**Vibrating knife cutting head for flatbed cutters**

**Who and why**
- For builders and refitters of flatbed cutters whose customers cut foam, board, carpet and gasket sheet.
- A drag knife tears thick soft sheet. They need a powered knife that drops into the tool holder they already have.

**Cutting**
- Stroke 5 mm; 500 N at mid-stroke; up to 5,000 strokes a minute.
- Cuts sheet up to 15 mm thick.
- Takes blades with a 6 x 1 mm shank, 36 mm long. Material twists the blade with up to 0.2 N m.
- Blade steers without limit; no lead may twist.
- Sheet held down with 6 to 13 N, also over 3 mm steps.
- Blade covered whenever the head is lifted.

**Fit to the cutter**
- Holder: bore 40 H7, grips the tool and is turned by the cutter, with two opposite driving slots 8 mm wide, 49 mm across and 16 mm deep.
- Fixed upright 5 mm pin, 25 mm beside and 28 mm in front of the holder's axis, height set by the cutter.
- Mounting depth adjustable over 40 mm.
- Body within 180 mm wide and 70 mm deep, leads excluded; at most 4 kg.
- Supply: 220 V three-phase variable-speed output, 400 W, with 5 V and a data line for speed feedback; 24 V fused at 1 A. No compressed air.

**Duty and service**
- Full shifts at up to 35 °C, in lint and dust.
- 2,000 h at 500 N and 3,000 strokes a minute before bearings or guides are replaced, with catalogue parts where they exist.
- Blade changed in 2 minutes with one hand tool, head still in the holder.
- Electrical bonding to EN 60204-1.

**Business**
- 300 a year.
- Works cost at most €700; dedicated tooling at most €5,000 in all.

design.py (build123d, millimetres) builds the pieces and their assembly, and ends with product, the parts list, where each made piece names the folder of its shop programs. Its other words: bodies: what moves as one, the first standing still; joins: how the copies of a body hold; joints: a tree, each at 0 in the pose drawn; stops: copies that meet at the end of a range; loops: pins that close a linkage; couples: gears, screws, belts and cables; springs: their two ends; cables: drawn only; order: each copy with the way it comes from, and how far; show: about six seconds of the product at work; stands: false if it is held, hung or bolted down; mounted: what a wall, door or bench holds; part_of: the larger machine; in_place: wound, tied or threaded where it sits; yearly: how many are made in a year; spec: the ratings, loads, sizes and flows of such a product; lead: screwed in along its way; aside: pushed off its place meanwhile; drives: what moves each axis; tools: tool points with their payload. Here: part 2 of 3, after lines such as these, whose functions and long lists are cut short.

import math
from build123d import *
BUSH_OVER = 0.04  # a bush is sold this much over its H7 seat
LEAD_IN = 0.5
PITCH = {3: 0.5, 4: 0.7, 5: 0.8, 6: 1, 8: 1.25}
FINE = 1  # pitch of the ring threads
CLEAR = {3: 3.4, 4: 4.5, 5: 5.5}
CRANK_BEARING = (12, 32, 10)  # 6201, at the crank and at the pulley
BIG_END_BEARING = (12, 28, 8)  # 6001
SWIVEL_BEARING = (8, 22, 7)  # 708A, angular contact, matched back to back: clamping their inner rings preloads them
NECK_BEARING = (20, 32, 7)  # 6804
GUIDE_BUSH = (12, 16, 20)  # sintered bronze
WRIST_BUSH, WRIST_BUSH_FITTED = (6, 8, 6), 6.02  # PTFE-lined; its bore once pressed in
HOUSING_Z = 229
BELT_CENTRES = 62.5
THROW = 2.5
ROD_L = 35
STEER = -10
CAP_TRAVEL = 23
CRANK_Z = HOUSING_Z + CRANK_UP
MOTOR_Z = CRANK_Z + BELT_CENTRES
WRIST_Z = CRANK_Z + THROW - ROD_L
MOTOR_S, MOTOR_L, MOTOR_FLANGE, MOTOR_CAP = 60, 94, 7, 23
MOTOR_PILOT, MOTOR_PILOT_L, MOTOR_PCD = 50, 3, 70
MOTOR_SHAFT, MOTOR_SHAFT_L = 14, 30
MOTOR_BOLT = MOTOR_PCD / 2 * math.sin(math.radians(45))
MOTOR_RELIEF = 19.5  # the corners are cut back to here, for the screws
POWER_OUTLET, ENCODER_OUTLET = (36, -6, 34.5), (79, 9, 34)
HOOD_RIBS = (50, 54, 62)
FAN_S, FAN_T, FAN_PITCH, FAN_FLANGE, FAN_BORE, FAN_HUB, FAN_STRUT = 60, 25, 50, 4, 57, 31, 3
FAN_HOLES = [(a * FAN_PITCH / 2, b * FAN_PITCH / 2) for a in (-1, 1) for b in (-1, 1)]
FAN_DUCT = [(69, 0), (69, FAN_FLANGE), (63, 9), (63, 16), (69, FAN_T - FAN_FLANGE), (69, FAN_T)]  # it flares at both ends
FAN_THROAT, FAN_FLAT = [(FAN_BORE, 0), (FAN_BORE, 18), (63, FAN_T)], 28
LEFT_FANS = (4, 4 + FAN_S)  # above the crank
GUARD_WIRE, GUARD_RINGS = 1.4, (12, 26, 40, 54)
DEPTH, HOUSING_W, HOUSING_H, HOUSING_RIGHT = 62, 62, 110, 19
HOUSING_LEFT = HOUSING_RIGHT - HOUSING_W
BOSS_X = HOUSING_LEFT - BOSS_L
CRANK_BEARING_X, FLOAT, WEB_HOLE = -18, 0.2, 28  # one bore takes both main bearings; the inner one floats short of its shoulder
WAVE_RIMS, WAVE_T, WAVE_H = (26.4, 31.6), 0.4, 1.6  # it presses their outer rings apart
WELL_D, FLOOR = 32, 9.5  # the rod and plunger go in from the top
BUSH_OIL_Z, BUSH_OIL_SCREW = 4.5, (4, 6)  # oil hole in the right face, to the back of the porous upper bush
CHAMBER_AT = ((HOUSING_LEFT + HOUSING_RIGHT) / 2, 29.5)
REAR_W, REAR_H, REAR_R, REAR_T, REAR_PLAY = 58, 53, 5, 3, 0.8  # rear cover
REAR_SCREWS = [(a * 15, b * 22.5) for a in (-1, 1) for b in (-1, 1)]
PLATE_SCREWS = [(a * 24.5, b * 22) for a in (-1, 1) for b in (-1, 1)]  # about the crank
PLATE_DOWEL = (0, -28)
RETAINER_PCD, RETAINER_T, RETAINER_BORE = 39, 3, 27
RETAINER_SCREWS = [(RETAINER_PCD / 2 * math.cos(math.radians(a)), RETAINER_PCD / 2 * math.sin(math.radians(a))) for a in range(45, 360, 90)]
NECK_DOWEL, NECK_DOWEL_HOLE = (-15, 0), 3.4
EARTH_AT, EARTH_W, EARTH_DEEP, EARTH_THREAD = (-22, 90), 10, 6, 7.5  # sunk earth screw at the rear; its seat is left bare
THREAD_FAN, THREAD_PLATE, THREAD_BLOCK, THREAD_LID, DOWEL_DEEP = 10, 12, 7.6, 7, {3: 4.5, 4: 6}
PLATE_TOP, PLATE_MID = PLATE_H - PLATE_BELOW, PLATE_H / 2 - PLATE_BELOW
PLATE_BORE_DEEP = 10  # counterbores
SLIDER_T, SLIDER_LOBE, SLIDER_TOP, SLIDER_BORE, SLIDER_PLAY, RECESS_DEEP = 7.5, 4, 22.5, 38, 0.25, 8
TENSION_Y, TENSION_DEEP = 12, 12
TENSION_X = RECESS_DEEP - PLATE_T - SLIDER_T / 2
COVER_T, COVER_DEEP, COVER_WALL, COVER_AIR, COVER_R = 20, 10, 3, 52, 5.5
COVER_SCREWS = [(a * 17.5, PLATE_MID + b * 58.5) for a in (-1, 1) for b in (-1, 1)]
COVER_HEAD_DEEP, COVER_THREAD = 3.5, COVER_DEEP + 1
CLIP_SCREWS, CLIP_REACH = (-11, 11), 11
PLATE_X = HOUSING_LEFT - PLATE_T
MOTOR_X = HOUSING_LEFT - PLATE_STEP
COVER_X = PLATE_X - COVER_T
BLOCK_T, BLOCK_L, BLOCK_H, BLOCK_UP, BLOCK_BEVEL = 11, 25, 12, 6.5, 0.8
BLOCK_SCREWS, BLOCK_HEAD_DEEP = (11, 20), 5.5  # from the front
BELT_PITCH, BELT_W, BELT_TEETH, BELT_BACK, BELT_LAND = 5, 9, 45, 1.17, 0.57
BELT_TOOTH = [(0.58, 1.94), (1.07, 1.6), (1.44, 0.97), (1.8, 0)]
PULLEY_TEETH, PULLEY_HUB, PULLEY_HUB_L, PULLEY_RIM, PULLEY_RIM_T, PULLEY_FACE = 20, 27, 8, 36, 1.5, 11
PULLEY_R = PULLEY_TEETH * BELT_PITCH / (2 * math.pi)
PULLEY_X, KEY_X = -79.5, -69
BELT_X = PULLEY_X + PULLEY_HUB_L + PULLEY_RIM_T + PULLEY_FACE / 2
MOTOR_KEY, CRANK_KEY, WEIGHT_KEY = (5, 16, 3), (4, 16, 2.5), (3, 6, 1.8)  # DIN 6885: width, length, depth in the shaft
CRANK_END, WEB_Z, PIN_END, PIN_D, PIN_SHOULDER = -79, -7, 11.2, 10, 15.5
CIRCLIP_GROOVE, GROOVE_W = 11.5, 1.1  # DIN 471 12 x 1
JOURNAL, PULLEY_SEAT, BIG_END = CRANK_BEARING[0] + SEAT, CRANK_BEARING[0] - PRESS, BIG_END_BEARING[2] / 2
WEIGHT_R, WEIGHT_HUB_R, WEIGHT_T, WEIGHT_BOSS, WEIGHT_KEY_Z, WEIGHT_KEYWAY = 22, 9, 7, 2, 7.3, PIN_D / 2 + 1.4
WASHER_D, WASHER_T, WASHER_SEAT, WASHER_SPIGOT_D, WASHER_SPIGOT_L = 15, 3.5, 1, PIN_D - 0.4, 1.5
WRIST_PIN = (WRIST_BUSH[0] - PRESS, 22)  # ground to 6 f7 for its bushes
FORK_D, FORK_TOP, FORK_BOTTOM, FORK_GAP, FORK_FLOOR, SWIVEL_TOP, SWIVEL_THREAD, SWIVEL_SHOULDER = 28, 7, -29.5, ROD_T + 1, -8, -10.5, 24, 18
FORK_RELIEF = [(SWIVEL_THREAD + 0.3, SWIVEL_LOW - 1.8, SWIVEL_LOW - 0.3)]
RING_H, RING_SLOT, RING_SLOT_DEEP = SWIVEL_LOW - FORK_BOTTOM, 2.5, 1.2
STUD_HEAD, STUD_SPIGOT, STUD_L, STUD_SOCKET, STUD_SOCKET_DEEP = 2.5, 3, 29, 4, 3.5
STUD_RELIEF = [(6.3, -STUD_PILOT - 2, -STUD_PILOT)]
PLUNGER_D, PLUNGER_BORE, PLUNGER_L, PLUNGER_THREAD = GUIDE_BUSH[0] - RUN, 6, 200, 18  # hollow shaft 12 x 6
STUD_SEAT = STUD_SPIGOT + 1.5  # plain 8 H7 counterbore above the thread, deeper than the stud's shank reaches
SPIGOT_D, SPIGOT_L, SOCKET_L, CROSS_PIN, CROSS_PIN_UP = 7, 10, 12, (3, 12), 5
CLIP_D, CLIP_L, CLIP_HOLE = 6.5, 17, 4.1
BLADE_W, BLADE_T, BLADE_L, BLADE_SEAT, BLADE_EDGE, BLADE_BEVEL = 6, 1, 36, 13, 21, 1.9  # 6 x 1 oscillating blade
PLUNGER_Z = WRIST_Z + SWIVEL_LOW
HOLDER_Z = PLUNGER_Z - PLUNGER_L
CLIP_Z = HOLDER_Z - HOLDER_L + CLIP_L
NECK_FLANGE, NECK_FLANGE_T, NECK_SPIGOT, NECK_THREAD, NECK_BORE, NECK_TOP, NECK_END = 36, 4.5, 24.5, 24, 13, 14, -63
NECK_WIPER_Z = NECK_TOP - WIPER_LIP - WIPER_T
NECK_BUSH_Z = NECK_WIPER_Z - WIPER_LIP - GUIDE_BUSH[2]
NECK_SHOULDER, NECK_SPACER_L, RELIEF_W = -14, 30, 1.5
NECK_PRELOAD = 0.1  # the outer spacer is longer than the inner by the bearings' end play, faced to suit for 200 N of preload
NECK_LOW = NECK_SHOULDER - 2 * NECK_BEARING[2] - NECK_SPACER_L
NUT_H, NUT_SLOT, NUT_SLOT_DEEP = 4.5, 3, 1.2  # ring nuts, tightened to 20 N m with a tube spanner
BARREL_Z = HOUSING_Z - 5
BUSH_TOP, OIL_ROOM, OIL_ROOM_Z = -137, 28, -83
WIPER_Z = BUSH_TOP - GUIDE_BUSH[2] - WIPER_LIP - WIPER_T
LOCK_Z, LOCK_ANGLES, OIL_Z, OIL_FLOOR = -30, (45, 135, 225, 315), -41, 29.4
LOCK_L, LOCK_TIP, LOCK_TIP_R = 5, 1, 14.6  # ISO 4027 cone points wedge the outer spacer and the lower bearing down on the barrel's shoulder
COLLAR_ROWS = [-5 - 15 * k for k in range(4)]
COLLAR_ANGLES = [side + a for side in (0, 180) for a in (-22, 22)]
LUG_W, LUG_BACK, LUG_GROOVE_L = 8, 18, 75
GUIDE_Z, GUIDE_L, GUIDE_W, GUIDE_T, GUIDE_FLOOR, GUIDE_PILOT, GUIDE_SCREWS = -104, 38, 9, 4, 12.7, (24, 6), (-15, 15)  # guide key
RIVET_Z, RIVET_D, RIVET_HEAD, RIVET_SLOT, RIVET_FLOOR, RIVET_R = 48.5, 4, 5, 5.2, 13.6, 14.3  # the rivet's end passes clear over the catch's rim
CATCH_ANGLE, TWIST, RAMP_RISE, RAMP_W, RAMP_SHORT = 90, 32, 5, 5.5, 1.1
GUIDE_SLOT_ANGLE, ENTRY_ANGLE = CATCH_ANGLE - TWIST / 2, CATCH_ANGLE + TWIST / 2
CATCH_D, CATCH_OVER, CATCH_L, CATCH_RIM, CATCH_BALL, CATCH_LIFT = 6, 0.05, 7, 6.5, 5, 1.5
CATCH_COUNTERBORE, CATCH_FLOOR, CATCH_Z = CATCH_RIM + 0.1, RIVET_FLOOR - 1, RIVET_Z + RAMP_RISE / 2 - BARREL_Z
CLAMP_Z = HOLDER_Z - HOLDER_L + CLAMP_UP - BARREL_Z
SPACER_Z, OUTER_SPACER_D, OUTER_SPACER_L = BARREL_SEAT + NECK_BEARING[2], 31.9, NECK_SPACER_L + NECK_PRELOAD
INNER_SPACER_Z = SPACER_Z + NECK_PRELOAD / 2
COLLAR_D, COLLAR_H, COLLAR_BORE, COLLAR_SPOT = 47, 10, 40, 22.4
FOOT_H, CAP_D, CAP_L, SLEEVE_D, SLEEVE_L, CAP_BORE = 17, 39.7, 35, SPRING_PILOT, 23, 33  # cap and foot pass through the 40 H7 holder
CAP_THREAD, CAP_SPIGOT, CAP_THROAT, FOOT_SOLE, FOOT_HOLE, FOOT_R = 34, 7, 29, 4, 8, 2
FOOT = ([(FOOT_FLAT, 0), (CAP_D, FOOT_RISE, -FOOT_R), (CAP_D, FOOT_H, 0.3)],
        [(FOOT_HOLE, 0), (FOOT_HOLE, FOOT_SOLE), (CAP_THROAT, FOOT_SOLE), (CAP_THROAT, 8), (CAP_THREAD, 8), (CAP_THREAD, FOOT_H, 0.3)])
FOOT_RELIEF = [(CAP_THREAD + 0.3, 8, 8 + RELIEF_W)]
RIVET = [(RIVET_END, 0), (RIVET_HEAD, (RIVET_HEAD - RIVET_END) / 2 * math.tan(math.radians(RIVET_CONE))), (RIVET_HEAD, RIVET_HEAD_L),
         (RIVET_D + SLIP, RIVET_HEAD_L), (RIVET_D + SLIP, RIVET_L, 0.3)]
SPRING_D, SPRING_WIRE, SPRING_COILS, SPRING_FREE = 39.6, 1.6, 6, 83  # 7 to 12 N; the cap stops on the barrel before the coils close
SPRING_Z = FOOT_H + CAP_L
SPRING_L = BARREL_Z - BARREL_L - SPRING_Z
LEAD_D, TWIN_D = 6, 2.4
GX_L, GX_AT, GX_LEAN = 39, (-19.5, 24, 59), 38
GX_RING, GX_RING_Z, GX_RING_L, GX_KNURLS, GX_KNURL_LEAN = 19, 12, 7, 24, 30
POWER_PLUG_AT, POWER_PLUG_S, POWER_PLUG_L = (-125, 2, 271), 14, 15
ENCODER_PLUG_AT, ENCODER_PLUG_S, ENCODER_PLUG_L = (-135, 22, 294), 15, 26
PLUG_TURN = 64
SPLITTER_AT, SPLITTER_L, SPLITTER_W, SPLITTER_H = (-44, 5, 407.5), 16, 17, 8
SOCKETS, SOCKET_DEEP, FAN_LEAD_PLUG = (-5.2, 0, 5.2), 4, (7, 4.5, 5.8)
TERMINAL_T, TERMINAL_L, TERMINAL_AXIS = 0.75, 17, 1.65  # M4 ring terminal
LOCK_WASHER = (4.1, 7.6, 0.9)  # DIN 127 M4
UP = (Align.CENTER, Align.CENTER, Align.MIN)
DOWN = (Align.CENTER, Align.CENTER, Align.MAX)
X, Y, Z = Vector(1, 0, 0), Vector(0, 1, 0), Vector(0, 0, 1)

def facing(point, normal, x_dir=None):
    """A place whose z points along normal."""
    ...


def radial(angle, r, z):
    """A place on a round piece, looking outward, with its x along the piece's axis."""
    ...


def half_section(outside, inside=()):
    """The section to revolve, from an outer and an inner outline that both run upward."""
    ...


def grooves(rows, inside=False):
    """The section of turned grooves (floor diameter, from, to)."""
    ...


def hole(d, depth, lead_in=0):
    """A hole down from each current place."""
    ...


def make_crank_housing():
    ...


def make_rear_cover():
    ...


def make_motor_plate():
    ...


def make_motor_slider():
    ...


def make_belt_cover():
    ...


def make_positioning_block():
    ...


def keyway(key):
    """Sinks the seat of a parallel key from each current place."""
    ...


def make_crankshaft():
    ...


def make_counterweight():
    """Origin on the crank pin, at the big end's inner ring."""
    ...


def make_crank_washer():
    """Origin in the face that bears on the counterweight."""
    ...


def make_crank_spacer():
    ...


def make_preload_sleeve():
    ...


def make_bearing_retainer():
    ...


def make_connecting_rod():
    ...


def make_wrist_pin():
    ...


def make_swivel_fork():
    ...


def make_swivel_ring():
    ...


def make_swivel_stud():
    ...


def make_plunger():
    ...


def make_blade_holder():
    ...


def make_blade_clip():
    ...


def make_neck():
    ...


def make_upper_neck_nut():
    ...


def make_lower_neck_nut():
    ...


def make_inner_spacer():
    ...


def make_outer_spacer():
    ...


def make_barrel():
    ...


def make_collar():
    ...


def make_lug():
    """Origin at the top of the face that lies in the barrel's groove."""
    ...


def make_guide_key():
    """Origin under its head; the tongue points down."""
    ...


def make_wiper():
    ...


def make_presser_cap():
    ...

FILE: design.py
def make_presser_foot():
    with BuildPart() as foot:
        revolve(half_section(*FOOT), Axis.Z)
        revolve(grooves(FOOT_RELIEF, inside=True), Axis.Z, mode=Mode.SUBTRACT)
    return foot.part


def make_guide_rivet():
    with BuildPart() as rivet:
        revolve(half_section(RIVET), Axis.Z)
    return rivet.part


def make_presser_spring():
    with BuildPart() as spring:
        with BuildSketch():
            Circle(SPRING_D / 2)
            Circle(SPRING_D / 2 - SPRING_WIRE, mode=Mode.SUBTRACT)
        extrude(amount=SPRING_L)
    return spring.part


# Bought units


def make_servo_motor():
    """Origin in the middle of the flange; the body runs along +x."""
    half, body_end = MOTOR_S / 2, MOTOR_L - MOTOR_CAP
    with BuildSketch() as section:
        Rectangle(MOTOR_S, MOTOR_S)
        with GridLocations(2 * MOTOR_RELIEF + 20, 2 * MOTOR_RELIEF + 20, 2, 2):
            RectangleRounded(20, 20, 5, mode=Mode.SUBTRACT)
        chamfer([v for v in section.vertices() if max(abs(v.X), abs(v.Y)) > half - 0.01], 2)
    with BuildPart() as motor:
        with BuildSketch(Plane.YZ):
            RectangleRounded(MOTOR_S, MOTOR_S, 3)
            with GridLocations(2 * MOTOR_BOLT, 2 * MOTOR_BOLT, 2, 2):
                Circle(CLEAR[5] / 2, mode=Mode.SUBTRACT)
        extrude(amount=MOTOR_FLANGE)
        with BuildSketch(Plane.YZ.offset(MOTOR_FLANGE)):
            add(section.sketch)
        extrude(amount=MOTOR_L - MOTOR_FLANGE)
        chamfer(motor.faces().sort_by(Axis.X)[-1].edges(), 1)
        with BuildSketch(Plane.YZ.offset(body_end)):  # seam of the encoder cap
            Rectangle(MOTOR_S, MOTOR_S)
            offset(section.sketch, -0.5, kind=Kind.INTERSECTION, mode=Mode.SUBTRACT)
        extrude(amount=0.6, mode=Mode.SUBTRACT)
        for x, length, z, high in ((MOTOR_L - 14, 14, -13, 4), (body_end, MOTOR_CAP, 16, 3.6), (0, 3.5, 14.5, 6)):  # recesses of the cap and tie screws
            with Locations((x, -half, z), (x, half, -z)):
                Box(length, 7, high, align=(Align.MIN, Align.CENTER, Align.CENTER), mode=Mode.SUBTRACT)
        with Locations(*[facing((x - 1, side * (1.9 - half), side * z), X) for x, z in ((MOTOR_L - 14, -13), (body_end, 16)) for side in (-1, 1)]):  # their heads
            Cylinder(1.3, 3.5, align=UP)
        with Locations(facing((0, 0, 0), -X)):
            Cylinder(MOTOR_PILOT / 2, MOTOR_PILOT_L, align=UP)
        with BuildSketch(Plane.YZ.offset(POWER_OUTLET[0] + 11)), Locations((POWER_OUTLET[1], half)):  # hoods over the leads
            Trapezoid(22, 8.5, 65, align=(Align.CENTER, Align.MIN))
        extrude(amount=19)
        with BuildSketch(*[Plane.YZ.offset(x) for x in HOOD_RIBS]), Locations((POWER_OUTLET[1], half)):
            Trapezoid(24, 9.7, 65, align=(Align.CENTER, Align.MIN))
        extrude(amount=1.4)
        with Locations(facing(POWER_OUTLET, X)):
            Cylinder(4.2, 11, align=UP)
        with BuildSketch(Plane.YZ.offset(ENCODER_OUTLET[0])), Locations((0, half)):
            Trapezoid(32, 8, 70, align=(Align.CENTER, Align.MIN))
        hood = extrude(amount=10)
        fillet(motor.edges().filter_by(Axis.Y).filter_by(lambda edge: abs(edge.center().Z - hood.bounding_box().max.Z) < 0.01), 2)
        with Locations(facing((-MOTOR_PILOT_L, 0, 0), -X)):
            hole(MOTOR_SHAFT + 0.1, body_end + 8)
        with Locations(facing((14, 0, 0), -X)):
            hole(30.6, 42)
    return motor.part


def make_servo_rotor():
    """z along the motor from its flange, x toward the key."""
    with BuildPart() as rotor:
        revolve(half_section([(MOTOR_SHAFT, -MOTOR_SHAFT_L, LEAD_IN), (MOTOR_SHAFT, 14.1), (30, 14.1), (30, 55.9), (MOTOR_SHAFT, 55.9), (MOTOR_SHAFT, MOTOR_L - MOTOR_CAP + 4)]), Axis.Z)
        with Locations(radial(0, MOTOR_SHAFT / 2, KEY_X - MOTOR_X)):
            keyway(MOTOR_KEY)
    return rotor.part


def make_fan_frame():
    """The outlet lies on z = 0; the leads leave at -y."""
    corner = (FAN_S - FAN_PITCH) / 2
    with BuildPart() as air:
        revolve(half_section(FAN_THROAT), Axis.Z)
        Box(FAN_BORE + 1, FAN_BORE + 1, FAN_T, align=UP, mode=Mode.INTERSECT)
    with BuildPart() as frame:
        revolve(half_section(FAN_DUCT), Axis.Z)
        Box(FAN_S, FAN_S, FAN_T, align=UP, mode=Mode.INTERSECT)
        with BuildSketch():
            with Locations(*FAN_HOLES):
                Circle(corner - 0.1)
            with PolarLocations(FAN_S / 2, 4, 45):
                Rectangle(4, 3)
            with PolarLocations(0, 2, 0, 180):
                Rectangle(FAN_S, FAN_FLAT)
        extrude(amount=FAN_T)
        with BuildSketch(Plane.XY, Plane.XY.offset(FAN_T - FAN_FLANGE)):
            RectangleRounded(FAN_S, FAN_S, corner)
        extrude(amount=FAN_FLANGE)
        add(air.part, mode=Mode.SUBTRACT)
        with BuildSketch():
            Circle(FAN_HUB / 2)
            with PolarLocations((FAN_BORE + FAN_HUB) / 4, 3, -90):
                Rectangle((FAN_BORE - FAN_HUB) / 2 + 2, 4)
        extrude(amount=FAN_STRUT)
        Cylinder(4, 14, align=UP)  # bearing tube
        with Locations(*[(x, y, FAN_T) for x, y in FAN_HOLES]):
            hole(3.5, FAN_T)
    return frame.part


def make_fan_rotor():
    low, high, tip = FAN_STRUT + 0.4, FAN_T - 0.5, FAN_BORE / 2 - 0.8
    with BuildPart() as blade:
        for r, lean in ((FAN_HUB / 2 - 2.5, 58), (tip + 2, 42)):
            c, s = math.cos(math.radians(lean)), math.sin(math.radians(lean))
            half = (high - low - 2) / s / 2 * 0.94
            with BuildSketch(Plane((r, 0, (low + high) / 2), (0, c, s), (1, 0, 0))):
                with BuildLine():
                    ThreePointArc((-half, 0), (0, half * 0.14 + 0.9), (half, 0))
                    ThreePointArc((half, 0), (0, half * 0.14), (-half, 0))
                make_face()
        loft()
        Cylinder(tip, high, align=UP, mode=Mode.INTERSECT)
    with BuildPart() as rotor:
        revolve(half_section([(FAN_HUB, low), (FAN_HUB, high, -1.2)], [(8.1, low), (8.1, 14.05)]), Axis.Z)
        with PolarLocations(0, 7):
            add(blade.part)
    return rotor.part


def make_fan_guard():
    r, reach = GUARD_WIRE / 2, math.hypot(*FAN_HOLES[0])
    eye, crown = 1.6 + r, 1.2
    start, end = Vector(reach - eye, 0, r + 0.1), Vector(GUARD_RINGS[0] / 2 - 1, 0, r + crown)
    with BuildPart() as guard:
        for d in GUARD_RINGS:
            with Locations((0, 0, start.Z + (end.Z - start.Z) * (start.X - d / 2) / (start.X - end.X) + 1)):
                Torus(d / 2, r)
        with PolarLocations(0, 4, 45):
            with Locations(facing(start, end - start)):
                Cylinder(r - 0.15, (end - start).length, align=UP)
            with Locations((reach, 0, 0)):
                Cylinder(eye + r, GUARD_WIRE, align=UP)
                Cylinder(eye - r, GUARD_WIRE, align=UP, mode=Mode.SUBTRACT)
    return guard.part


def make_pulley(bore, key, flanged=True):
    """The hub's end lies on z = 0, the keyway at +x."""
    root, rim = PULLEY_R - BELT_LAND - 2.16, PULLEY_RIM_T if flanged else 0
    with BuildPart() as pulley:
        Cylinder(PULLEY_HUB / 2, PULLEY_HUB_L, align=UP)
        if flanged:
            with BuildSketch(Plane.XY.offset(PULLEY_HUB_L), Plane.XY.offset(PULLEY_HUB_L + rim + PULLEY_FACE)):
                Circle(PULLEY_RIM / 2)
            extrude(amount=rim)
        with BuildSketch(Plane.XY.offset(PULLEY_HUB_L + rim)):
            Circle(PULLEY_R - BELT_LAND)
            with PolarLocations(root + 3, PULLEY_TEETH):
                SlotOverall(6, 3.3, mode=Mode.SUBTRACT)
        extrude(amount=PULLEY_FACE + 2 * (PULLEY_RIM_T - rim))
        with BuildSketch():
            Circle(bore / 2)
            Rectangle(bore / 2 + key[0] - key[2] + 0.3, key[0], align=(Align.MIN, Align.CENTER))
        extrude(amount=PULLEY_RIM, mode=Mode.SUBTRACT)
        with Locations(*[radial(a, PULLEY_HUB / 2, PULLEY_HUB_L / 2) for a in (0, 90)]):
            hole(4, PULLEY_HUB / 2)
    return pulley.part


def belt_point(s, h):
    """The point s along the pitch line, from the top of the first pulley, and h outside it."""
    wrap = math.pi * PULLEY_R
    side, s = divmod(s, BELT_CENTRES + wrap)
    turn = max(s - BELT_CENTRES, 0) / PULLEY_R
    x, y = min(s, BELT_CENTRES) + (PULLEY_R + h) * math.sin(turn), (PULLEY_R + h) * math.cos(turn)
    return (BELT_CENTRES - x, -y) if side % 2 else (x, y)


def make_belt():
    tooth = [(-u, depth) for u, depth in BELT_TOOTH[::-1]] + BELT_TOOTH
    with BuildPart() as belt:
        with BuildSketch():
            with Locations((BELT_CENTRES / 2, 0)):
                SlotCenterToCenter(BELT_CENTRES, 2 * (PULLEY_R + BELT_BACK))
            Polygon(*[belt_point((k + 0.5) * BELT_PITCH + u, -BELT_LAND - depth) for k in range(BELT_TEETH) for u, depth in tooth][::-1], align=None, mode=Mode.SUBTRACT)
        extrude(amount=BELT_W / 2, both=True)
    return belt.part


def make_blade():
    """Origin at the top of the shank; the edge faces +x."""
    heel, point = Vector(BLADE_W / 2, 0, BLADE_EDGE - BLADE_L), Vector(-BLADE_W / 2, 0, -BLADE_L)
    with BuildPart() as blade:
        Box(BLADE_W, BLADE_T, BLADE_L, align=DOWN)
        with BuildSketch(Plane(origin=point, x_dir=Y.cross(heel - point), z_dir=heel - point)):
            Polygon((0, 0), (-BLADE_BEVEL, BLADE_T / 2), (-BLADE_BEVEL, 1), (10, 1), (10, -1), (-BLADE_BEVEL, -1), (-BLADE_BEVEL, -BLADE_T / 2), align=None)
        extrude(amount=BLADE_L, both=True, mode=Mode.SUBTRACT)
    return blade.part


def make_catch_sleeve():
    with BuildPart() as sleeve:
        revolve(half_section([(CATCH_D + CATCH_OVER, -CATCH_L, 0.3), (CATCH_D + CATCH_OVER, -1), (CATCH_RIM, -1), (CATCH_RIM, 0)]), Axis.Z)
        hole(CATCH_BALL, CATCH_L - 0.5)
    return sleeve.part


def make_catch_ball():
    with BuildPart() as ball:
        Sphere(CATCH_BALL / 2)
    return ball.part


def make_gx_shell():
    """GX16 cable plug; its front is on z = 0."""
    with BuildPart() as shell:
        revolve(half_section([(15, 18), (15, 25), (14.4, 25.3), (15, 25.6), (15, 31, 0.6), (11, 31), (11, GX_L)], [(LEAD_D, 18), (LEAD_D, GX_L)]), Axis.Z)
        with Locations((0, 0, GX_RING_Z)):
            Cylinder(GX_RING / 2, GX_RING_L, align=UP)
            Cylinder(8, GX_RING_L - 1, align=UP, mode=Mode.SUBTRACT)
        for lean in (-GX_KNURL_LEAN, GX_KNURL_LEAN):  # diamond knurl
            with Locations((0, 0, GX_RING_Z + GX_RING_L / 2)), PolarLocations(GX_RING / 2, GX_KNURLS):
                Box(1, 0.5, GX_RING_L + 2, rotation=(lean, 0, 0), mode=Mode.SUBTRACT)
        with Locations((0, 0, GX_L - 3.5)):  # cable clamp
            Box(16, 5, 5)
        with Locations(*[facing((x, -2.5, GX_L - 3.5), -Y) for x in (-6.3, 6.3)]):
            Cylinder(1.6, 1.4, align=UP)
            with Locations((0, 0, 1.4)):
                Box(0.5, 3.2, 0.6, align=DOWN, mode=Mode.SUBTRACT)
        Cylinder(LEAD_D / 2, GX_L, align=UP, mode=Mode.SUBTRACT)
    return shell.part


def make_gx_insert():
    with BuildPart() as insert:
        Cylinder(6.4, 18, align=UP)
        with Locations((0, -6.4, 0)):
            Cylinder(0.9, 11, align=UP, mode=Mode.SUBTRACT)
        with PolarLocations(7.6 / 2, 3, 90):
            Cylinder(1, 10, align=UP, mode=Mode.SUBTRACT)
    return insert.part


def plug_body(side, length, rows):
    """A square crimp housing; its front is on z = 0."""
    with BuildPart() as body:
        Box(side, side, length, align=UP)
        with GridLocations(4.2, 4.2, rows, rows):
            Box(3.4, 3.4, 9, align=UP, mode=Mode.SUBTRACT)
    return body.part


def make_power_plug():
    """Its latch is at -x."""
    side, length = POWER_PLUG_S, POWER_PLUG_L
    x = side / 2
    with BuildPart() as plug:
        add(plug_body(side, length, 2))
        with Locations((0, 0, length - 1.2)):
            Box(side + 1.6, side + 1.6, 1.2, align=UP)
        with BuildSketch(Plane.XZ):
            Polygon((-x, length - 9), (-x, length - 5), (-x - 1.8, length - 4), (-x - 1.8, length + 6), (-x - 3.2, length + 6), (-x - 3.2, length - 6), align=None)
        extrude(amount=2.5, both=True)
    return plug.part


def make_encoder_plug():
    """Its catch is at -x, in a sunk panel between two slots."""
    side, length = ENCODER_PLUG_S, ENCODER_PLUG_L
    x = side / 2
    with BuildPart() as plug:
        add(plug_body(side, length, 3))
        chamfer(plug.faces().sort_by(Axis.Z)[-1].edges(), 0.8)
        with BuildSketch(Plane.YZ.offset(-x)):
            with Locations((0, 15)):
                Rectangle(10, 7)
            with Locations((0, 7), (0, 22.5)):
                SlotOverall(9, 0.8)
                with Locations((-4, 0)):
                    Circle(0.9)
        extrude(amount=0.8, mode=Mode.SUBTRACT)
        with BuildSketch(Plane.XZ):
            Polygon((0.8 - x, 12), (0.8 - x, 18), (-x - 1.4, 18), (-x - 1.4, 15), align=None)
        extrude(amount=2, both=True)
    return plug.part


def make_fan_lead_plug():
    """Its front is on x = 0, its key on top."""
    with BuildPart() as plug:
        Box(*FAN_LEAD_PLUG, align=(Align.MIN, Align.CENTER, Align.CENTER))
        with Locations((0, 1, FAN_LEAD_PLUG[2] / 2)):
            Box(SOCKET_DEEP, 1, 0.5, align=(Align.MIN, Align.CENTER, Align.MIN))
    return plug.part


def make_splitter():
    """The cable enters at the origin; the sockets face +x."""
    with BuildPart() as splitter:
        Box(SPLITTER_L, SPLITTER_W, SPLITTER_H, align=(Align.MIN, Align.CENTER, Align.CENTER))
        chamfer(splitter.faces().sort_by(Axis.X)[0].edges(), 0.8)
        with Locations(*[(SPLITTER_L - SOCKET_DEEP, y, 0) for y in SOCKETS]):
            add(make_fan_lead_plug(), mode=Mode.SUBTRACT)
    return splitter.part


def make_ring_terminal():
    """The ring lies on z = 0; the wire leaves along +x."""
    with BuildPart() as terminal:
        with BuildSketch():
            Circle(4)
            Rectangle(7.5, 3, align=(Align.MIN, Align.CENTER))
            Circle(4.3 / 2, mode=Mode.SUBTRACT)
        extrude(amount=TERMINAL_T)
        with Locations(facing((TERMINAL_L, 0, TERMINAL_AXIS), X)):
            Cylinder(4.3 / 2, 10, align=DOWN)
    return terminal.part


def make_cable_clip():
    """P-clip; the cable runs along y above the origin, the screw is at +x."""
    t = 1.2
    with BuildPart() as clip:
        with BuildSketch(Plane.XZ):
            Rectangle(CLIP_REACH + 5, 2 * t, align=(Align.MIN, Align.MIN))
            with Locations((0, LEAD_D / 2 + t)):
                Circle(LEAD_D / 2 + t)
                Circle(LEAD_D / 2, mode=Mode.SUBTRACT)
        extrude(amount=5, both=True)
        with Locations((CLIP_REACH, 0, 2 * t)):
            hole(CLEAR[4], 2 * t)
    return clip.part


# Standard parts


def make_screw(size, length, sunk=False):
    """ISO 4762 cap screw, or ISO 10642 countersunk screw."""
    head, socket = {3: (5.5, 2.5), 4: (7, 3), 5: (8.5, 4)}[size]
    top = [(size, -0.62 * size), (2.24 * size, 0)] if sunk else [(size, 0), (head, 0), (head, size, size / 10)]
    with BuildPart() as screw:
        revolve(half_section([(size, -length, 0.12 * size), *top]), Axis.Z)
        with BuildSketch(Plane.XY.offset(top[-1][1])):
            RegularPolygon((socket - 0.5 * sunk) / 2, 6, major_radius=False)
        extrude(amount=-size / 2, mode=Mode.SUBTRACT)
    return screw.part


def make_set_screw(size, length, tip=0):
    """ISO 4026 flat point or, with the diameter of its tip, ISO 4027 cone point."""
    with BuildPart() as screw:
        revolve(half_section([(size, -length, (size - tip) / 2 if tip else size / 10), (size, 0)]), Axis.Z)
        with BuildSketch():
            RegularPolygon(size / 4, 6, major_radius=False)
        extrude(amount=-0.4 * length, mode=Mode.SUBTRACT)
    return screw.part


def make_pin(d, length):
    with BuildPart() as pin:
        revolve(half_section([(d, 0, d / 10), (d, length, d / 10)]), Axis.Z)
    return pin.part


def make_ring(bore, outside, width, edge=0.3):
    """A bush, a washer or a bearing's ring."""
    with BuildPart() as ring:
        revolve(half_section([(outside, 0, edge), (outside, width, edge)], [(bore, 0), (bore, width)]), Axis.Z)
    return ring.part


def make_bearing(bore, outside, width):
    """The inner ring, and the outer ring with its seals."""
    land = bore + 0.32 * (outside - bore)
    with BuildPart() as inner:
        revolve(half_section([(land, 0), (land, width)], [(bore, 0, 0.3), (bore, width, 0.3)]), Axis.Z)
    return inner.part, make_ring(land + 0.1, outside, width)


def make_key(key):
    width, length, _ = key
    with BuildPart() as bar:
        with BuildSketch():
            SlotOverall(length, width)
        extrude(amount=width)
    return bar.part


def make_spring_pin(d, length):
    with BuildPart() as pin:
        revolve(half_section([(d, 0, 0.3), (d, length, 0.3)], [(0.6 * d, 0), (0.6 * d, length)]), Axis.Z)
        Box(d, 0.4, length, align=(Align.MIN, Align.CENTER, Align.MIN), mode=Mode.SUBTRACT)
    return pin.part


def make_circlip():
    r = CIRCLIP_GROOVE / 2
    with BuildPart() as clip:
        with BuildSketch():
            with Locations((0, 0.4)):
                Circle(r + 1.4)
            with Locations((-3.3, -6.2), (3.3, -6.2)):
                Circle(1.9)
                Circle(0.85, mode=Mode.SUBTRACT)
            Circle(r, mode=Mode.SUBTRACT)
            Rectangle(3.3, 2 * r, align=(Align.CENTER, Align.MAX), mode=Mode.SUBTRACT)
        extrude(amount=1)
    return clip.part


def make_wave_washer():
    wave = (WAVE_H - WAVE_T) / 2
    rims = [Edge.make_spline([(d / 2 * math.cos(a), d / 2 * math.sin(a), wave + wave * math.cos(3 * a)) for a in (math.radians(10 * k) for k in range(36))], periodic=True) for d in WAVE_RIMS]
    with BuildPart() as washer:
        extrude(Face.make_surface_from_curves(*rims), amount=WAVE_T, dir=(0, 0, 1))
    return washer.part


# Places


def on_crank(x, up=0):
    """On the crank's axis, z along it, x toward the crank pin."""
    return facing((x, 0, CRANK_Z + up), X, Z)


def on_motor(x):
    """On the motor's axis, turned half a tooth so that its pulley meets the belt's teeth."""
    return on_crank(x, BELT_CENTRES) * Rot(0, 0, 180 / PULLEY_TEETH)


def on_barrel(z):
    return Location((0, 0, z), (0, 0, STEER))


def on_pulley(bore, key):
    """The tops of a pulley's two M4 x 5 set screws: one on the key, one on the shaft."""
    return [radial(0, bore / 2 + key[0] - key[2] + 5, PULLEY_HUB_L / 2), radial(90, bore / 2 + 5, PULLEY_HUB_L / 2)]


BARREL = on_barrel(BARREL_Z)
FANS = [facing((COVER_X, 0, CRANK_Z + z), -X, -Z) for z in LEFT_FANS] + [on_crank(HOUSING_RIGHT)]
REAR = facing((CHAMBER_AT[0], DEPTH / 2 - REAR_T, HOUSING_Z + CHAMBER_AT[1]), Y, X)
RETAINER_AT = facing((BOSS_X, 0, CRANK_Z), -X, Y)
GUIDE = BARREL * radial(90, GUIDE_FLOOR, GUIDE_Z)
CATCH = BARREL * radial(CATCH_ANGLE, RIVET_FLOOR, CATCH_Z)
GX_WAY = Z.rotate(Axis.Y, -GX_LEAN)
GX = facing(GX_AT, GX_WAY, Y.cross(GX_WAY))
EARTH = facing((EARTH_AT[0], DEPTH / 2 - EARTH_DEEP, HOUSING_Z + EARTH_AT[1]), Y, Z)
TOP_Z = CRANK_Z + PLATE_TOP
CLIP_X = PLATE_X - COVER_T / 2
NECK_BEARINGS_Z = [HOUSING_Z + NECK_SHOULDER - NECK_BEARING[2], HOUSING_Z + NECK_LOW]
SWIVEL_BEARINGS_Z = [PLUNGER_Z, PLUNGER_Z + SWIVEL_BEARING[2]]
WEIGHT_END = BIG_END + WEIGHT_BOSS + WEIGHT_T

if __name__ == "__main__":
    fan_frame, fan_rotor, fan_guard, lug, cable_clip = make_fan_frame(), make_fan_rotor(), make_fan_guard(), make_lug(), make_cable_clip()

    crank_inner, crank_outer = make_bearing(*CRANK_BEARING)
    big_end_inner, big_end_outer = make_bearing(*BIG_END_BEARING)
    swivel_inner, swivel_outer = make_bearing(*SWIVEL_BEARING)
    neck_inner, neck_outer = make_bearing(*NECK_BEARING)
    guide_bush, wrist_bush = (make_ring(bore, outside + BUSH_OVER, length) for bore, outside, length in (GUIDE_BUSH, (WRIST_BUSH_FITTED, *WRIST_BUSH[1:])))
    wiper, lock_screw = make_wiper(), make_set_screw(4, LOCK_L, LOCK_TIP)
    m3x4, m3x6, m3x10, m3x25, m3x35 = (make_screw(3, length) for length in (4, 6, 10, 25, 35))
    m4x6, m4x8, m4x12, m4x16, m5x20, m5x25 = (make_screw(*size) for size in ((4, 6), (4, 8), (4, 12), (4, 16), (5, 20), (5, 25)))
    sunk, grub, lock_washer = make_screw(3, 8, sunk=True), make_set_screw(4, 5), make_ring(*LOCK_WASHER, 0.1)
    assembly = Compound(children=[
        Location((0, 0, HOUSING_Z)) * make_crank_housing(),  # Crank housing-1
        REAR * make_rear_cover(),  # Rear cover-1
        *[REAR * Location((x, y, REAR_T)) * sunk for x, y in REAR_SCREWS],  # Rear cover screw
        Location((HOUSING_RIGHT, -DEPTH / 2, HOUSING_Z + BLOCK_UP)) * make_positioning_block(),  # Positioning block-1
        *[facing((HOUSING_RIGHT + BLOCK_T - BLOCK_HEAD_DEEP, y - DEPTH / 2, HOUSING_Z + BLOCK_UP), X) * m4x12 for y in BLOCK_SCREWS],  # Block screw
        Location((HOUSING_LEFT, 0, CRANK_Z)) * make_motor_plate(),  # Motor plate-1
        facing((HOUSING_LEFT + DOWEL_DEEP[4], PLATE_DOWEL[0], CRANK_Z + PLATE_DOWEL[1]), -X) * make_pin(4, 12),  # Plate dowel-1
        *[facing((PLATE_X + PLATE_BORE_DEEP, y, CRANK_Z + z), -X) * m5x20 for y, z in PLATE_SCREWS],  # Plate screw
        facing((PLATE_X + RECESS_DEEP - SLIDER_T, 0, MOTOR_Z), X, Y) * make_motor_slider(),  # Motor slider-1
        *[Location((HOUSING_LEFT + TENSION_X, y, TOP_Z)) * lock_washer for y in (-TENSION_Y, TENSION_Y)],  # Tension washer
        *[Location((HOUSING_LEFT + TENSION_X, y, TOP_Z + LOCK_WASHER[2])) * m4x16 for y in (-TENSION_Y, TENSION_Y)],  # Tension screw
        Location((MOTOR_X, 0, MOTOR_Z)) * make_servo_motor(),  # Servo motor-1
        *[facing((MOTOR_X + MOTOR_FLANGE, a * MOTOR_BOLT, MOTOR_Z + b * MOTOR_BOLT), X) * m5x25 for a in (-1, 1) for b in (-1, 1)],  # Motor screw
        on_motor(MOTOR_X) * make_servo_rotor(),  # Servo rotor-1
        on_motor(KEY_X) * radial(0, MOTOR_SHAFT / 2 - MOTOR_KEY[2], 0) * make_key(MOTOR_KEY),  # Motor key-1
        on_motor(PULLEY_X) * make_pulley(MOTOR_SHAFT, MOTOR_KEY, flanged=False),  # Motor pulley-1
        *[on_motor(PULLEY_X) * place * grub for place in on_pulley(MOTOR_SHAFT, MOTOR_KEY)],  # Pulley screw
        facing((BELT_X, 0, MOTOR_Z), X, -Z) * make_belt(),  # Belt-1
        on_crank(PULLEY_X) * make_pulley(CRANK_BEARING[0], CRANK_KEY),  # Crank pulley-1
        *[on_crank(PULLEY_X) * place * grub for place in on_pulley(CRANK_BEARING[0], CRANK_KEY)],  # Pulley screw
        on_crank(KEY_X) * radial(0, CRANK_BEARING[0] / 2 - CRANK_KEY[2], 0) * make_key(CRANK_KEY),  # Crank key-1
        Location((PLATE_X, 0, CRANK_Z)) * make_belt_cover(),  # Belt cover-1
        *[facing((COVER_X + COVER_HEAD_DEEP, y, CRANK_Z + z), -X) * m3x25 for y, z in COVER_SCREWS],  # Cover screw
        *[fan * fan_frame for fan in FANS],  # Fan frame
        *[fan * fan_rotor for fan in FANS],  # Fan rotor
        *[fan * Location((0, 0, FAN_T)) * fan_guard for fan in FANS],  # Fan guard
        *[fan * Location((x, y, FAN_T + GUARD_WIRE)) * m3x35 for fan in FANS for x, y in FAN_HOLES],  # Fan screw
        on_crank(0) * make_crankshaft(),  # Crankshaft-1
        on_crank(CRANK_BEARING_X - CRANK_BEARING[2] - WAVE_H) * make_wave_washer(),  # Wave washer-1
        on_crank(BOSS_X + CRANK_BEARING[2]) * make_preload_sleeve(),  # Preload sleeve-1
        on_crank(CRANK_BEARING_X - CRANK_BEARING[2]) * crank_inner,  # Crank bearing inner ring-1
        on_crank(CRANK_BEARING_X - CRANK_BEARING[2]) * crank_outer,  # Crank bearing outer ring-1
        on_crank(BOSS_X + CRANK_BEARING[2]) * make_crank_spacer(),  # Crank spacer-1
        on_crank(BOSS_X) * crank_inner,  # Pulley bearing inner ring-1
        on_crank(BOSS_X) * crank_outer,  # Pulley bearing outer ring-1
        on_crank(BOSS_X - 1) * make_circlip(),  # Circlip-1
        RETAINER_AT * make_bearing_retainer(),  # Bearing retainer-1
        *[RETAINER_AT * Location((x, y, RETAINER_T)) * sunk for x, y in RETAINER_SCREWS],  # Retainer screw
        on_crank(BIG_END, THROW) * make_counterweight(),  # Counterweight-1
        on_crank(WEIGHT_KEY_Z, THROW) * radial(0, PIN_D / 2 - WEIGHT_KEY[2], 0) * make_key(WEIGHT_KEY),  # Counterweight key-1
        on_crank(WEIGHT_END, THROW) * make_crank_washer(),  # Crank washer-1
        on_crank(WEIGHT_END + WASHER_SEAT, THROW) * make_screw(4, 10),  # Crank screw-1
        on_crank(-BIG_END, THROW) * big_end_inner,  # Big end inner ring-1
        on_crank(-BIG_END, THROW) * big_end_outer,  # Big end outer ring-1
        on_crank(0, THROW) * make_connecting_rod(),  # Connecting rod-1
        on_crank(-WRIST_PIN[1] / 2, THROW - ROD_L) * make_wrist_pin(),  # Wrist pin-1
        facing((0, -WRIST_PIN[0] / 2 - 6, WRIST_Z), -Y) * m4x6,  # Wrist screw-1
        Location((0, 0, WRIST_Z)) * make_swivel_fork(),  # Swivel fork-1
        *[facing((side * FORK_GAP / 2, 0, WRIST_Z), X * side) * wrist_bush for side in (-1, 1)],  # Wrist bush
        Location((0, 0, WRIST_Z + FORK_BOTTOM)) * make_swivel_ring(),  # Swivel ring-1
        *[on_barrel(z) * swivel_inner for z in SWIVEL_BEARINGS_Z],  # Swivel bearing inner ring
        *[Location((0, 0, z)) * swivel_outer for z in SWIVEL_BEARINGS_Z],  # Swivel bearing outer ring
        on_barrel(WRIST_Z + SWIVEL_TOP) * make_swivel_stud(),  # Swivel stud-1
        on_barrel(PLUNGER_Z) * make_plunger(),  # Plunger-1
        on_barrel(HOLDER_Z) * make_blade_holder(),  # Blade holder-1
        on_barrel(HOLDER_Z) * radial(0, -CROSS_PIN[1] / 2, CROSS_PIN_UP) * make_spring_pin(*CROSS_PIN),  # Holder pin-1
        on_barrel(CLIP_Z) * make_blade_clip(),  # Blade clip-1
        on_barrel(CLIP_Z - CLIP_L + BLADE_SEAT) * make_blade(),  # Blade-1
        BARREL * radial(-90, BLADE_T / 2 + 8, CLAMP_Z) * make_set_screw(4, 8),  # Blade screw-1
        Location((0, 0, HOUSING_Z)) * make_neck(),  # Neck-1
        facing((*NECK_DOWEL, HOUSING_Z + DOWEL_DEEP[3]), -Z) * make_pin(3, 8),  # Neck dowel-1
        Location((0, 0, HOUSING_Z + FLOOR)) * make_upper_neck_nut(),  # Upper neck nut-1
        facing((0, 0, HOUSING_Z + NECK_LOW), -Z) * make_lower_neck_nut(),  # Lower neck nut-1
        Location((0, 0, HOUSING_Z + NECK_BUSH_Z)) * guide_bush,  # Guide bush-1
        Location((0, 0, HOUSING_Z + NECK_WIPER_Z)) * wiper,  # Wiper-2
        radial(0, NECK_SPIGOT / 2 + BUSH_OIL_SCREW[1], HOUSING_Z + BUSH_OIL_Z) * make_set_screw(*BUSH_OIL_SCREW),  # Bush oil screw-1
        *[Location((0, 0, z)) * neck_inner for z in NECK_BEARINGS_Z],  # Neck bearing inner ring
        *[on_barrel(z + side * NECK_PRELOAD / 2) * neck_outer for z, side in zip(NECK_BEARINGS_Z, (1, -1))],  # Neck bearing outer ring
        Location((0, 0, BARREL_Z + INNER_SPACER_Z)) * make_inner_spacer(),  # Inner spacer-1
        on_barrel(BARREL_Z + SPACER_Z) * make_outer_spacer(),  # Outer spacer-1
        BARREL * make_barrel(),  # Barrel-1
        *[BARREL * radial(a, LOCK_TIP_R + LOCK_L, LOCK_Z) * lock_screw for a in LOCK_ANGLES],  # Barrel lock screw
        BARREL * radial(-90, OIL_FLOOR / 2 + 5, OIL_Z) * make_set_screw(6, 5),  # Oil screw-1
        on_barrel(BARREL_Z + BUSH_TOP - GUIDE_BUSH[2]) * guide_bush,  # Guide bush-2
        on_barrel(BARREL_Z + WIPER_Z) * wiper,  # Wiper-1
        GUIDE * make_guide_key(),  # Guide key-1
        *[GUIDE * Location((x, 0, GUIDE_T)) * m3x10 for x in GUIDE_SCREWS],  # Key screw
        BARREL * make_collar(),  # Collar-1
        *[BARREL * radial(a, COLLAR_SPOT, COLLAR_ROWS[0]) * m3x6 for a in COLLAR_ANGLES],  # Collar screw
        *[BARREL * Rot(0, 0, a) * Location((LUG_BACK, 0, 0)) * lug for a in (0, 180)],  # Lug
        *[BARREL * radial(a, COLLAR_SPOT, COLLAR_ROWS[0]) * m3x4 for a in (0, 180)],  # Lug screw
        CATCH * make_catch_sleeve(),  # Catch sleeve-1
        CATCH * Location((0, 0, CATCH_LIFT - CATCH_BALL / 2)) * make_catch_ball(),  # Catch ball-1
        on_barrel(SPRING_Z) * make_presser_spring(),  # Presser spring-1
        on_barrel(FOOT_H) * make_presser_cap(),  # Presser cap-1
        on_barrel(0) * radial(GUIDE_SLOT_ANGLE, RIVET_R, RIVET_Z) * make_guide_rivet(),  # Guide rivet-1
        on_barrel(0) * make_presser_foot(),  # Presser foot-1
        *[Location((CLIP_X, y + CLIP_REACH, TOP_Z), (0, 0, -90)) * cable_clip for y in CLIP_SCREWS],  # Cable clip
        *[Location((CLIP_X, y, TOP_Z + 2.4)) * m4x8 for y in CLIP_SCREWS],  # Clip screw
        Location(SPLITTER_AT) * make_splitter(),  # Fan splitter-1
        *[Location(SPLITTER_AT) * Location((SPLITTER_L - SOCKET_DEEP, y, 0)) * make_fan_lead_plug() for y in SOCKETS],  # Fan lead plug
        EARTH * make_ring_terminal(),  # Earth terminal-1
        EARTH * Location((0, 0, TERMINAL_T)) * lock_washer,  # Earth washer-1
        EARTH * Location((0, 0, TERMINAL_T + LOCK_WASHER[2])) * m4x8,  # Earth screw-1
        GX * make_gx_shell(),  # Fan plug shell-1
        GX * make_gx_insert(),  # Fan plug insert-1
        Location(POWER_PLUG_AT, (0, 0, PLUG_TURN)) * make_power_plug(),  # Power plug-1
        Location(ENCODER_PLUG_AT, (0, 0, PLUG_TURN)) * make_encoder_plug(),  # Encoder plug-1
    ])


def copies(name, count, first=1):
    return [f"{name}-{k}" for k in range(first, first + count)]


def made(name, material, finish, **more):
    return {name: {"folder": name.lower().replace(" ", "_"), "material": material, "finish": finish, **more}}


def bought(name, what, finish=None, **more):
    return {name: {"bought": what, **({"finish": finish} if finish else {}), **more}}


def thread(male, d, pitch, start, end):
    return {"male": male, "d": d, "pitch": pitch, "from": list(start), "to": list(end)}


def pulley_threads(bore):
    return [thread(False, 4, PITCH[4], way * bore / 2 + Z * PULLEY_HUB_L / 2, way * PULLEY_HUB / 2 + Z * PULLEY_HUB_L / 2) for way in (X, Y)]


def put(names, way, travel, **more):
    return {"put": [names] if isinstance(names, str) else names, "from": list(way), "travel": travel, **more}


def outward(angle):
    return X.rotate(Axis.Z, STEER + angle)


def rings(name, k=1):
    return [f"{name} inner ring-{k}", f"{name} outer ring-{k}"]


def cable(d, points, first, last, finish="black rubber", ways=None):
    """A lead on the frame; between its ends it runs smoothly through the points."""
    points = [Vector(p) for p in points]
    along = [first, *((b - a).normalized() for a, b in zip(points, points[2:])), last]
    return {"d": d, "finish": finish, "through": [["frame", list(p), list((ways or {}).get(k, way))] for k, (p, way) in enumerate(zip(points, along))]}


MOTOR = "AC servo motor 60 flange, 400 W, 220 V, 2.8 A, 1.27 N m at 3000 rpm, 5000 rpm at most, 17-bit encoder, with leads"
SWIVEL = "angular contact ball bearing 708A-2RS, 8 x 22 x 7, 30 degrees, C0 1.45 kN, matched back to back with 100 N of preload"
FAN = "axial fan with brushless motor, ribbed frame 60 x 60 x 25, 24 V, 0.08 A, 38 m3/h"
FAN_PLUG = "round cable plug with M16 x 1 ring, 3 contacts, 6 mm cable, 200 V, 7 A"
SPRING_WASHER = "spring lock washer M4, DIN 127 B, 4.1 x 7.6 x 0.9"
BALL_CATCH = "press-in ball plunger 6 x 7, ball 5, heavy spring, 13 to 25 N"
ANODISED, BRIGHT, BLACK = "#cfcbc9 anodised aluminium", "stainless steel", "blackened steel"
FAN_JOINTS = ["lower fan", "upper fan", "crank fan"]
MOTOR_AT = Vector(MOTOR_X, 0, MOTOR_Z)
FAN_LEADS = [Vector(SPLITTER_AT) + (SPLITTER_L - SOCKET_DEEP + FAN_LEAD_PLUG[0], y, 0) for y in SOCKETS]
CLIP_Z_LEAD = TOP_Z + 1.2 + LEAD_D / 2

product = {
    "name": "Servo oscillating knife head",
    "yearly": 300,
    "pieces": {
        **made("Crank housing", "aluminium 6061-T6", ANODISED),
        **made("Rear cover", "aluminium 6061-T6", ANODISED),
        **made("Motor plate", "aluminium 6061-T6", ANODISED),
        **made("Motor slider", "aluminium 7075-T6", "aluminium"),
        **made("Belt cover", "aluminium 6061-T6", ANODISED),
        **made("Positioning block", "aluminium 6061-T6", ANODISED),
        **made("Crankshaft", "alloy steel 42CrMo4", "bright steel"),
        **made("Counterweight", "steel C45", "zinc steel"),
        **made("Crank spacer", "aluminium 6061-T6", "aluminium"),
        **made("Preload sleeve", "aluminium 6061-T6", "aluminium"),
        **made("Bearing retainer", "aluminium 6061-T6", "aluminium"),
        **made("Connecting rod", "aluminium 7075-T6", "aluminium"),
        **made("Wrist pin", "bearing steel 100Cr6", "bright steel"),
        **made("Swivel fork", "aluminium 7075-T6", "aluminium", threads=[thread(False, SWIVEL_THREAD, FINE, Z * FORK_BOTTOM, Z * FORK_RELIEF[0][1])]),
        **made("Swivel ring", "brass C360", "brass", threads=[thread(True, SWIVEL_THREAD, FINE, Z * 0, Z * (RING_H - 1))]),
        **made("Swivel stud", "alloy steel 42CrMo4", BLACK, threads=[thread(True, 8, PITCH[8], Z * -STUD_L, Z * STUD_RELIEF[0][1])]),
        **made("Plunger", "hardened shaft steel", "bright steel", threads=[thread(False, 8, PITCH[8], Z * -STUD_SEAT, Z * -PLUNGER_THREAD)]),
        **made("Blade holder", "stainless steel 303", BRIGHT),
        **made("Blade clip", "alloy steel 42CrMo4", BLACK),
        **made("Neck", "stainless steel 303", BRIGHT, threads=[thread(True, NECK_BEARING[0], FINE, Z * NECK_END, Z * NECK_LOW), thread(True, NECK_THREAD, FINE, Z * FLOOR, Z * NECK_TOP)]),
        **made("Inner spacer", "aluminium 6061-T6", "aluminium"),
        **made("Outer spacer", "aluminium 7075-T6", "aluminium"),
        **made("Barrel", "aluminium 7075-T6", "#5e5854 anodised aluminium"),
        **made("Collar", "aluminium 6061-T6", ANODISED),
        **made("Lug", "stainless steel 303", BRIGHT),
        **made("Guide key", "phosphor bronze", "bronze"),
        **made("Wiper", "felt", "grey felt"),
        **made("Presser cap", "aluminium 6061-T6", ANODISED, threads=[thread(True, CAP_THREAD, FINE, Z * -CAP_SPIGOT, Z * -RELIEF_W)]),
        **made("Presser foot", "acetal (POM)", "white plastic", threads=[thread(False, CAP_THREAD, FINE, Z * FOOT_RELIEF[0][2], Z * FOOT_H)]),
        **made("Guide rivet", "stainless steel 303", BRIGHT),
        **made("Presser spring", "spring steel", "steel"),
        **made("Upper neck nut", "steel C45", BLACK, threads=[thread(False, NECK_THREAD, FINE, Z * 0, Z * NUT_H)]),
        **made("Lower neck nut", "steel C45", BLACK, threads=[thread(False, NECK_BEARING[0], FINE, Z * 0, Z * NUT_H)]),
        **made("Crank washer", "alloy steel 42CrMo4", BLACK),
        **bought("Servo motor", MOTOR, "#19191b paint", material="aluminium, steel and copper", grams=880),
        **bought("Servo rotor", MOTOR, "bright steel", material="steel", grams=220),
        **bought("Fan frame", FAN, "black plastic", material="pbt, glass-filled", grams=38),
        **bought("Fan rotor", FAN, "black plastic", material="pbt, glass-filled", grams=26),
        **bought("Fan guard", "wire finger guard for a 60 mm fan", "chrome", material="steel", grams=8),
        **bought("Motor pulley", "timing pulley HTD 5M, 20 teeth, 9 mm belt, bore 14, keyway, no flanges", "aluminium", material="aluminium 6061", grams=26, threads=pulley_threads(MOTOR_SHAFT)),
        **bought("Crank pulley", "timing pulley HTD 5M, 20 teeth, 9 mm belt, bore 12, keyway", "aluminium", material="aluminium 6061", grams=32, threads=pulley_threads(CRANK_BEARING[0])),
        **bought("Belt", "timing belt round-tooth 5 mm, 9 wide, endless, 225 long, 45 teeth", "black rubber", material="rubber", grams=7, flexible=True),
        **bought("Motor key", "parallel key DIN6885 A 5 x 5 x 16, steel C45", "bright steel", material="steel C45", grams=2.9),
        **bought("Crank key", "parallel key DIN6885 A 4 x 4 x 16, steel C45", "bright steel", material="steel C45", grams=1.9),
        **bought("Counterweight key", "parallel key DIN6885 A 3 x 3 x 6, steel C45", "bright steel", material="steel C45", grams=0.4),
        **{f"{name} {ring} ring": {"bought": f"BEARING {size}"} for ring in ("inner", "outer")
           for name, size in (("Crank bearing", 6201), ("Pulley bearing", 6201), ("Big end", 6001), ("Neck bearing", 6804))},
        **bought("Swivel bearing inner ring", SWIVEL, "bright steel", material="bearing steel 100Cr6", grams=4),
        **bought("Swivel bearing outer ring", SWIVEL, "bright steel", material="bearing steel 100Cr6", grams=8),
        **bought("Wave washer", "wave spring washer for bearing 6201, 31.6 x 26.4 x 0.4, 50 N", "bright steel", material="spring steel", grams=0.7, flexible=True),
        **bought("Circlip", "shaft circlip DIN 471 12 x 1, groove 11.5 x 1.1", BLACK, material="spring steel", grams=0.5, flexible=True),
        **bought("Guide bush", "sintered bronze bush 12 x 16 x 20", "bronze", material="sintered bronze SINT-A50, oil-soaked", grams=11.6),
        **bought("Wrist bush", "wrapped composite bush 6 x 8 x 6", "tin-plated steel", material="mild steel strip with sintered bronze and PTFE lining", grams=1),
        **bought("Blade", "oscillating knife blade 6 x 1 x 36, ground both sides", "dark steel", material="tungsten carbide", grams=2),
        **bought("Catch sleeve", BALL_CATCH, BRIGHT, material="stainless steel", grams=0.6),
        **bought("Catch ball", BALL_CATCH, BRIGHT, material="hardened stainless steel", grams=0.5),
        **bought("Cable clip", "nylon P-clip 6 mm, 10 wide, M4, black", "black plastic", material="pa6", grams=0.7, flexible=True),
        **bought("Fan splitter", "self-adhesive fan splitter, one cable to three keyed two-pole sockets, 2.0 pitch, 24 V 2 A", "black plastic", material="pa66", grams=2.5),
        **bought("Fan lead plug", "keyed crimp plug, 2 poles, 2.0 pitch, 2 A", "#e8e6d8 plastic", material="pa66", grams=0.2),
        **bought("Earth terminal", "insulated M4 earth ring, crimped on 0.75 mm2", "tin", material="copper, tinned", grams=0.6),
        **bought("Earth washer", SPRING_WASHER, "zinc steel", material="spring steel", grams=0.2),
        **bought("Tension washer", SPRING_WASHER, "zinc steel", material="spring steel", grams=0.2),
        **bought("Fan plug shell", FAN_PLUG, "nickel", material="zinc alloy, nickel plated", grams=21),
        **bought("Fan plug insert", FAN_PLUG, "black plastic", material="phenolic", grams=2.3),
        **bought("Power plug", "keyed cable plug, 4 poles, 4.2 pitch, 600 V 9 A", "#e8e6d8 plastic", material="pa66", grams=4),
        **bought("Encoder plug", "keyed cable plug, 9 poles, 4.2 pitch, with hood", "black plastic", material="pa66", grams=7),
        **bought("Plate dowel", "ISO2338 4x12"),
        **bought("Neck dowel", "ISO2338 3x8"),
        **bought("Holder pin", "slotted spring pin ISO 8752 3 x 12, heavy duty, 6.32 kN", "oiled spring steel", material="spring steel", grams=0.4, flexible=True),
        **bought("Rear cover screw", "ISO10642 M3x8", BRIGHT),
        **bought("Retainer screw", "ISO10642 M3x8", BRIGHT),
        **bought("Lug screw", "ISO4762 M3x4", BRIGHT),
        **bought("Collar screw", "ISO4762 M3x6", BRIGHT),
        **bought("Key screw", "ISO4762 M3x10", BLACK),
        **bought("Cover screw", "ISO4762 M3x25", BRIGHT),
        **bought("Fan screw", "ISO4762 M3x35", BRIGHT),
        **bought("Wrist screw", "ISO4762 M4x6", BLACK),
        **bought("Crank screw", "ISO4762 M4x10", BLACK),
        **bought("Earth screw", "ISO4762 M4x8", BRIGHT),
        **bought("Clip screw", "ISO4762 M4x8", BRIGHT),
        **bought("Block screw", "ISO4762 M4x12", BRIGHT),
        **bought("Tension screw", "ISO4762 M4x16", BRIGHT),
        **bought("Plate screw", "ISO4762 M5x20", BRIGHT),
        **bought("Motor screw", "ISO4762 M5x25", BRIGHT),
        **bought("Blade screw", "ISO4026 M4x8", BLACK),
        **bought("Pulley screw", "ISO4026 M4x5", BLACK),
        **bought("Barrel lock screw", "cone point set screw ISO 4027 M4 x 5, 45H", BLACK, material="steel 45H", grams=0.3, threads=[thread(True, 4, PITCH[4], Z * 0, Z * ((4 - LOCK_TIP) / 2 - LOCK_L))]),
        **bought("Bush oil screw", "ISO4026 M4x6", BLACK),
        **bought("Oil screw", "ISO4026 M6x5", BLACK),
    },
    "bodies": {
        "frame": ["Crank housing-1"],
        "rotor": ["Servo rotor-1", "Motor key-1", "Motor pulley-1", *copies("Pulley screw", 2)],
        "crank": ["Crankshaft-1", "Crank bearing inner ring-1", "Pulley bearing inner ring-1", "Big end inner ring-1", "Crank spacer-1", "Circlip-1", "Crank key-1", "Crank pulley-1",
                  *copies("Pulley screw", 2, 3), "Counterweight-1", "Counterweight key-1", "Crank washer-1", "Crank screw-1"],
        "rod": ["Connecting rod-1", "Big end outer ring-1", "Wrist pin-1", "Wrist screw-1"],
        "barrel": ["Barrel-1", *copies("Neck bearing outer ring", 2), "Outer spacer-1", *copies("Barrel lock screw", 4), "Oil screw-1", "Guide bush-2", "Wiper-1", "Guide key-1", *copies("Key screw", 2),
                   "Collar-1", *copies("Collar screw", 4), *copies("Lug", 2), *copies("Lug screw", 2), "Catch sleeve-1", "Catch ball-1", "Presser spring-1"],
        "plunger": ["Plunger-1", *copies("Swivel bearing inner ring", 2), "Swivel stud-1", "Blade holder-1", "Holder pin-1", "Blade clip-1", "Blade-1", "Blade screw-1"],
        "fork": ["Swivel fork-1", *copies("Wrist bush", 2), *copies("Swivel bearing outer ring", 2), "Swivel ring-1"],
        "cap": ["Presser cap-1", "Guide rivet-1", "Presser foot-1"],
        **{name: [f"Fan rotor-{k}"] for k, name in enumerate(FAN_JOINTS, 1)},
    },
    # All threads but those of the blade screw, oil screws, foot and the screws on spring washers are set with thread locker, and the big end's
    # outer ring also with retaining compound, since the rod grows from it when warm; neither is listed as a join
    "joins": [
        ["Plate dowel-1", "Crank housing-1", "press"], ["Neck dowel-1", "Crank housing-1", "press"],
        ["Guide bush-1", "Neck-1", "press"], ["Guide bush-2", "Barrel-1", "press"], ["Catch sleeve-1", "Barrel-1", "press"],
        ["Crank bearing inner ring-1", "Crankshaft-1", "press"], ["Pulley bearing inner ring-1", "Crankshaft-1", "press"],
        ["Big end outer ring-1", "Connecting rod-1", "press"], ["Wrist bush-1", "Swivel fork-1", "press"], ["Wrist bush-2", "Swivel fork-1", "press"],
        ["Holder pin-1", "Plunger-1", "press"], ["Guide rivet-1", "Presser cap-1", "press"], ["Fan splitter-1", "Servo motor-1", "glue"],
    ],
    "joints": [
        {"name": "motor", "type": "hinge", "on": "frame", "moves": "rotor", "at": [MOTOR_X, 0, MOTOR_Z], "axis": [1, 0, 0]},
        {"name": "crank", "type": "hinge", "on": "frame", "moves": "crank", "at": [BOSS_X, 0, CRANK_Z], "axis": [1, 0, 0]},
        {"name": "big end", "type": "hinge", "on": "crank", "moves": "rod", "at": [0, 0, CRANK_Z + THROW], "axis": [1, 0, 0]},
        # The host's tool holder turns the barrel by its lugs; the head has no motor for it.
        {"name": "steer", "type": "hinge", "on": "frame", "moves": "barrel", "at": [0, 0, NECK_BEARINGS_Z[0]], "axis": [0, 0, 1]},
        {"name": "stroke", "type": "slide", "on": "barrel", "moves": "plunger", "at": [0, 0, BARREL_Z + BUSH_TOP], "axis": [0, 0, 1], "range": [-2 * THROW, 0]},
        {"name": "swivel", "type": "hinge", "on": "plunger", "moves": "fork", "at": [0, 0, SWIVEL_BEARINGS_Z[1]], "axis": [0, 0, 1]},
        {"name": "presser", "type": "slide", "on": "barrel", "moves": "cap", "at": [0, 0, SPRING_Z], "axis": [0, 0, 1], "range": [0, CAP_TRAVEL]},
        *[{"name": name, "type": "hinge", "on": "frame", "moves": name, "at": list(fan.position), "axis": list(fan.z_axis.direction)} for name, fan in zip(FAN_JOINTS, FANS)],
    ],
    "loops": [{"between": ["rod", "fork"], "at": [side * (FORK_GAP + WRIST_BUSH[2]) / 2, 0, WRIST_Z], "axis": [1, 0, 0]} for side in (-1, 1)],
    "couples": [{"follows": "crank", "drive": "motor", "ratio": 1, "between": ["Crank pulley-1", "Motor pulley-1"], "belt": "Belt-1"}],
    "stops": [{"joint": "presser", "at": 0, "between": ["Guide rivet-1", "Barrel-1"]}, {"joint": "presser", "at": CAP_TRAVEL, "between": ["Presser cap-1", "Barrel-1"]}],
    "springs": [{"copy": "Presser spring-1", "from": ["cap", [0, 0, SPRING_Z]], "to": ["barrel", [0, 0, SPRING_Z + SPRING_L]]}],
    "drives": [{"joint": "motor", "by": ["Servo motor-1", "Servo rotor-1"], "rated": 1.27, "peak": 3.81, "speed": 30000, "brake": False},
               *[{"joint": name, "by": [f"Fan frame-{k}", f"Fan rotor-{k}"], "rated": 0.0015, "peak": 0.003, "speed": 27000, "brake": False} for k, name in enumerate(FAN_JOINTS, 1)]],
    "tools": [{"on": "Blade holder-1", "at": [0, 0, CLIP_Z - CLIP_L + BLADE_SEAT - BLADE_L], "payload_kg": 0.01}],
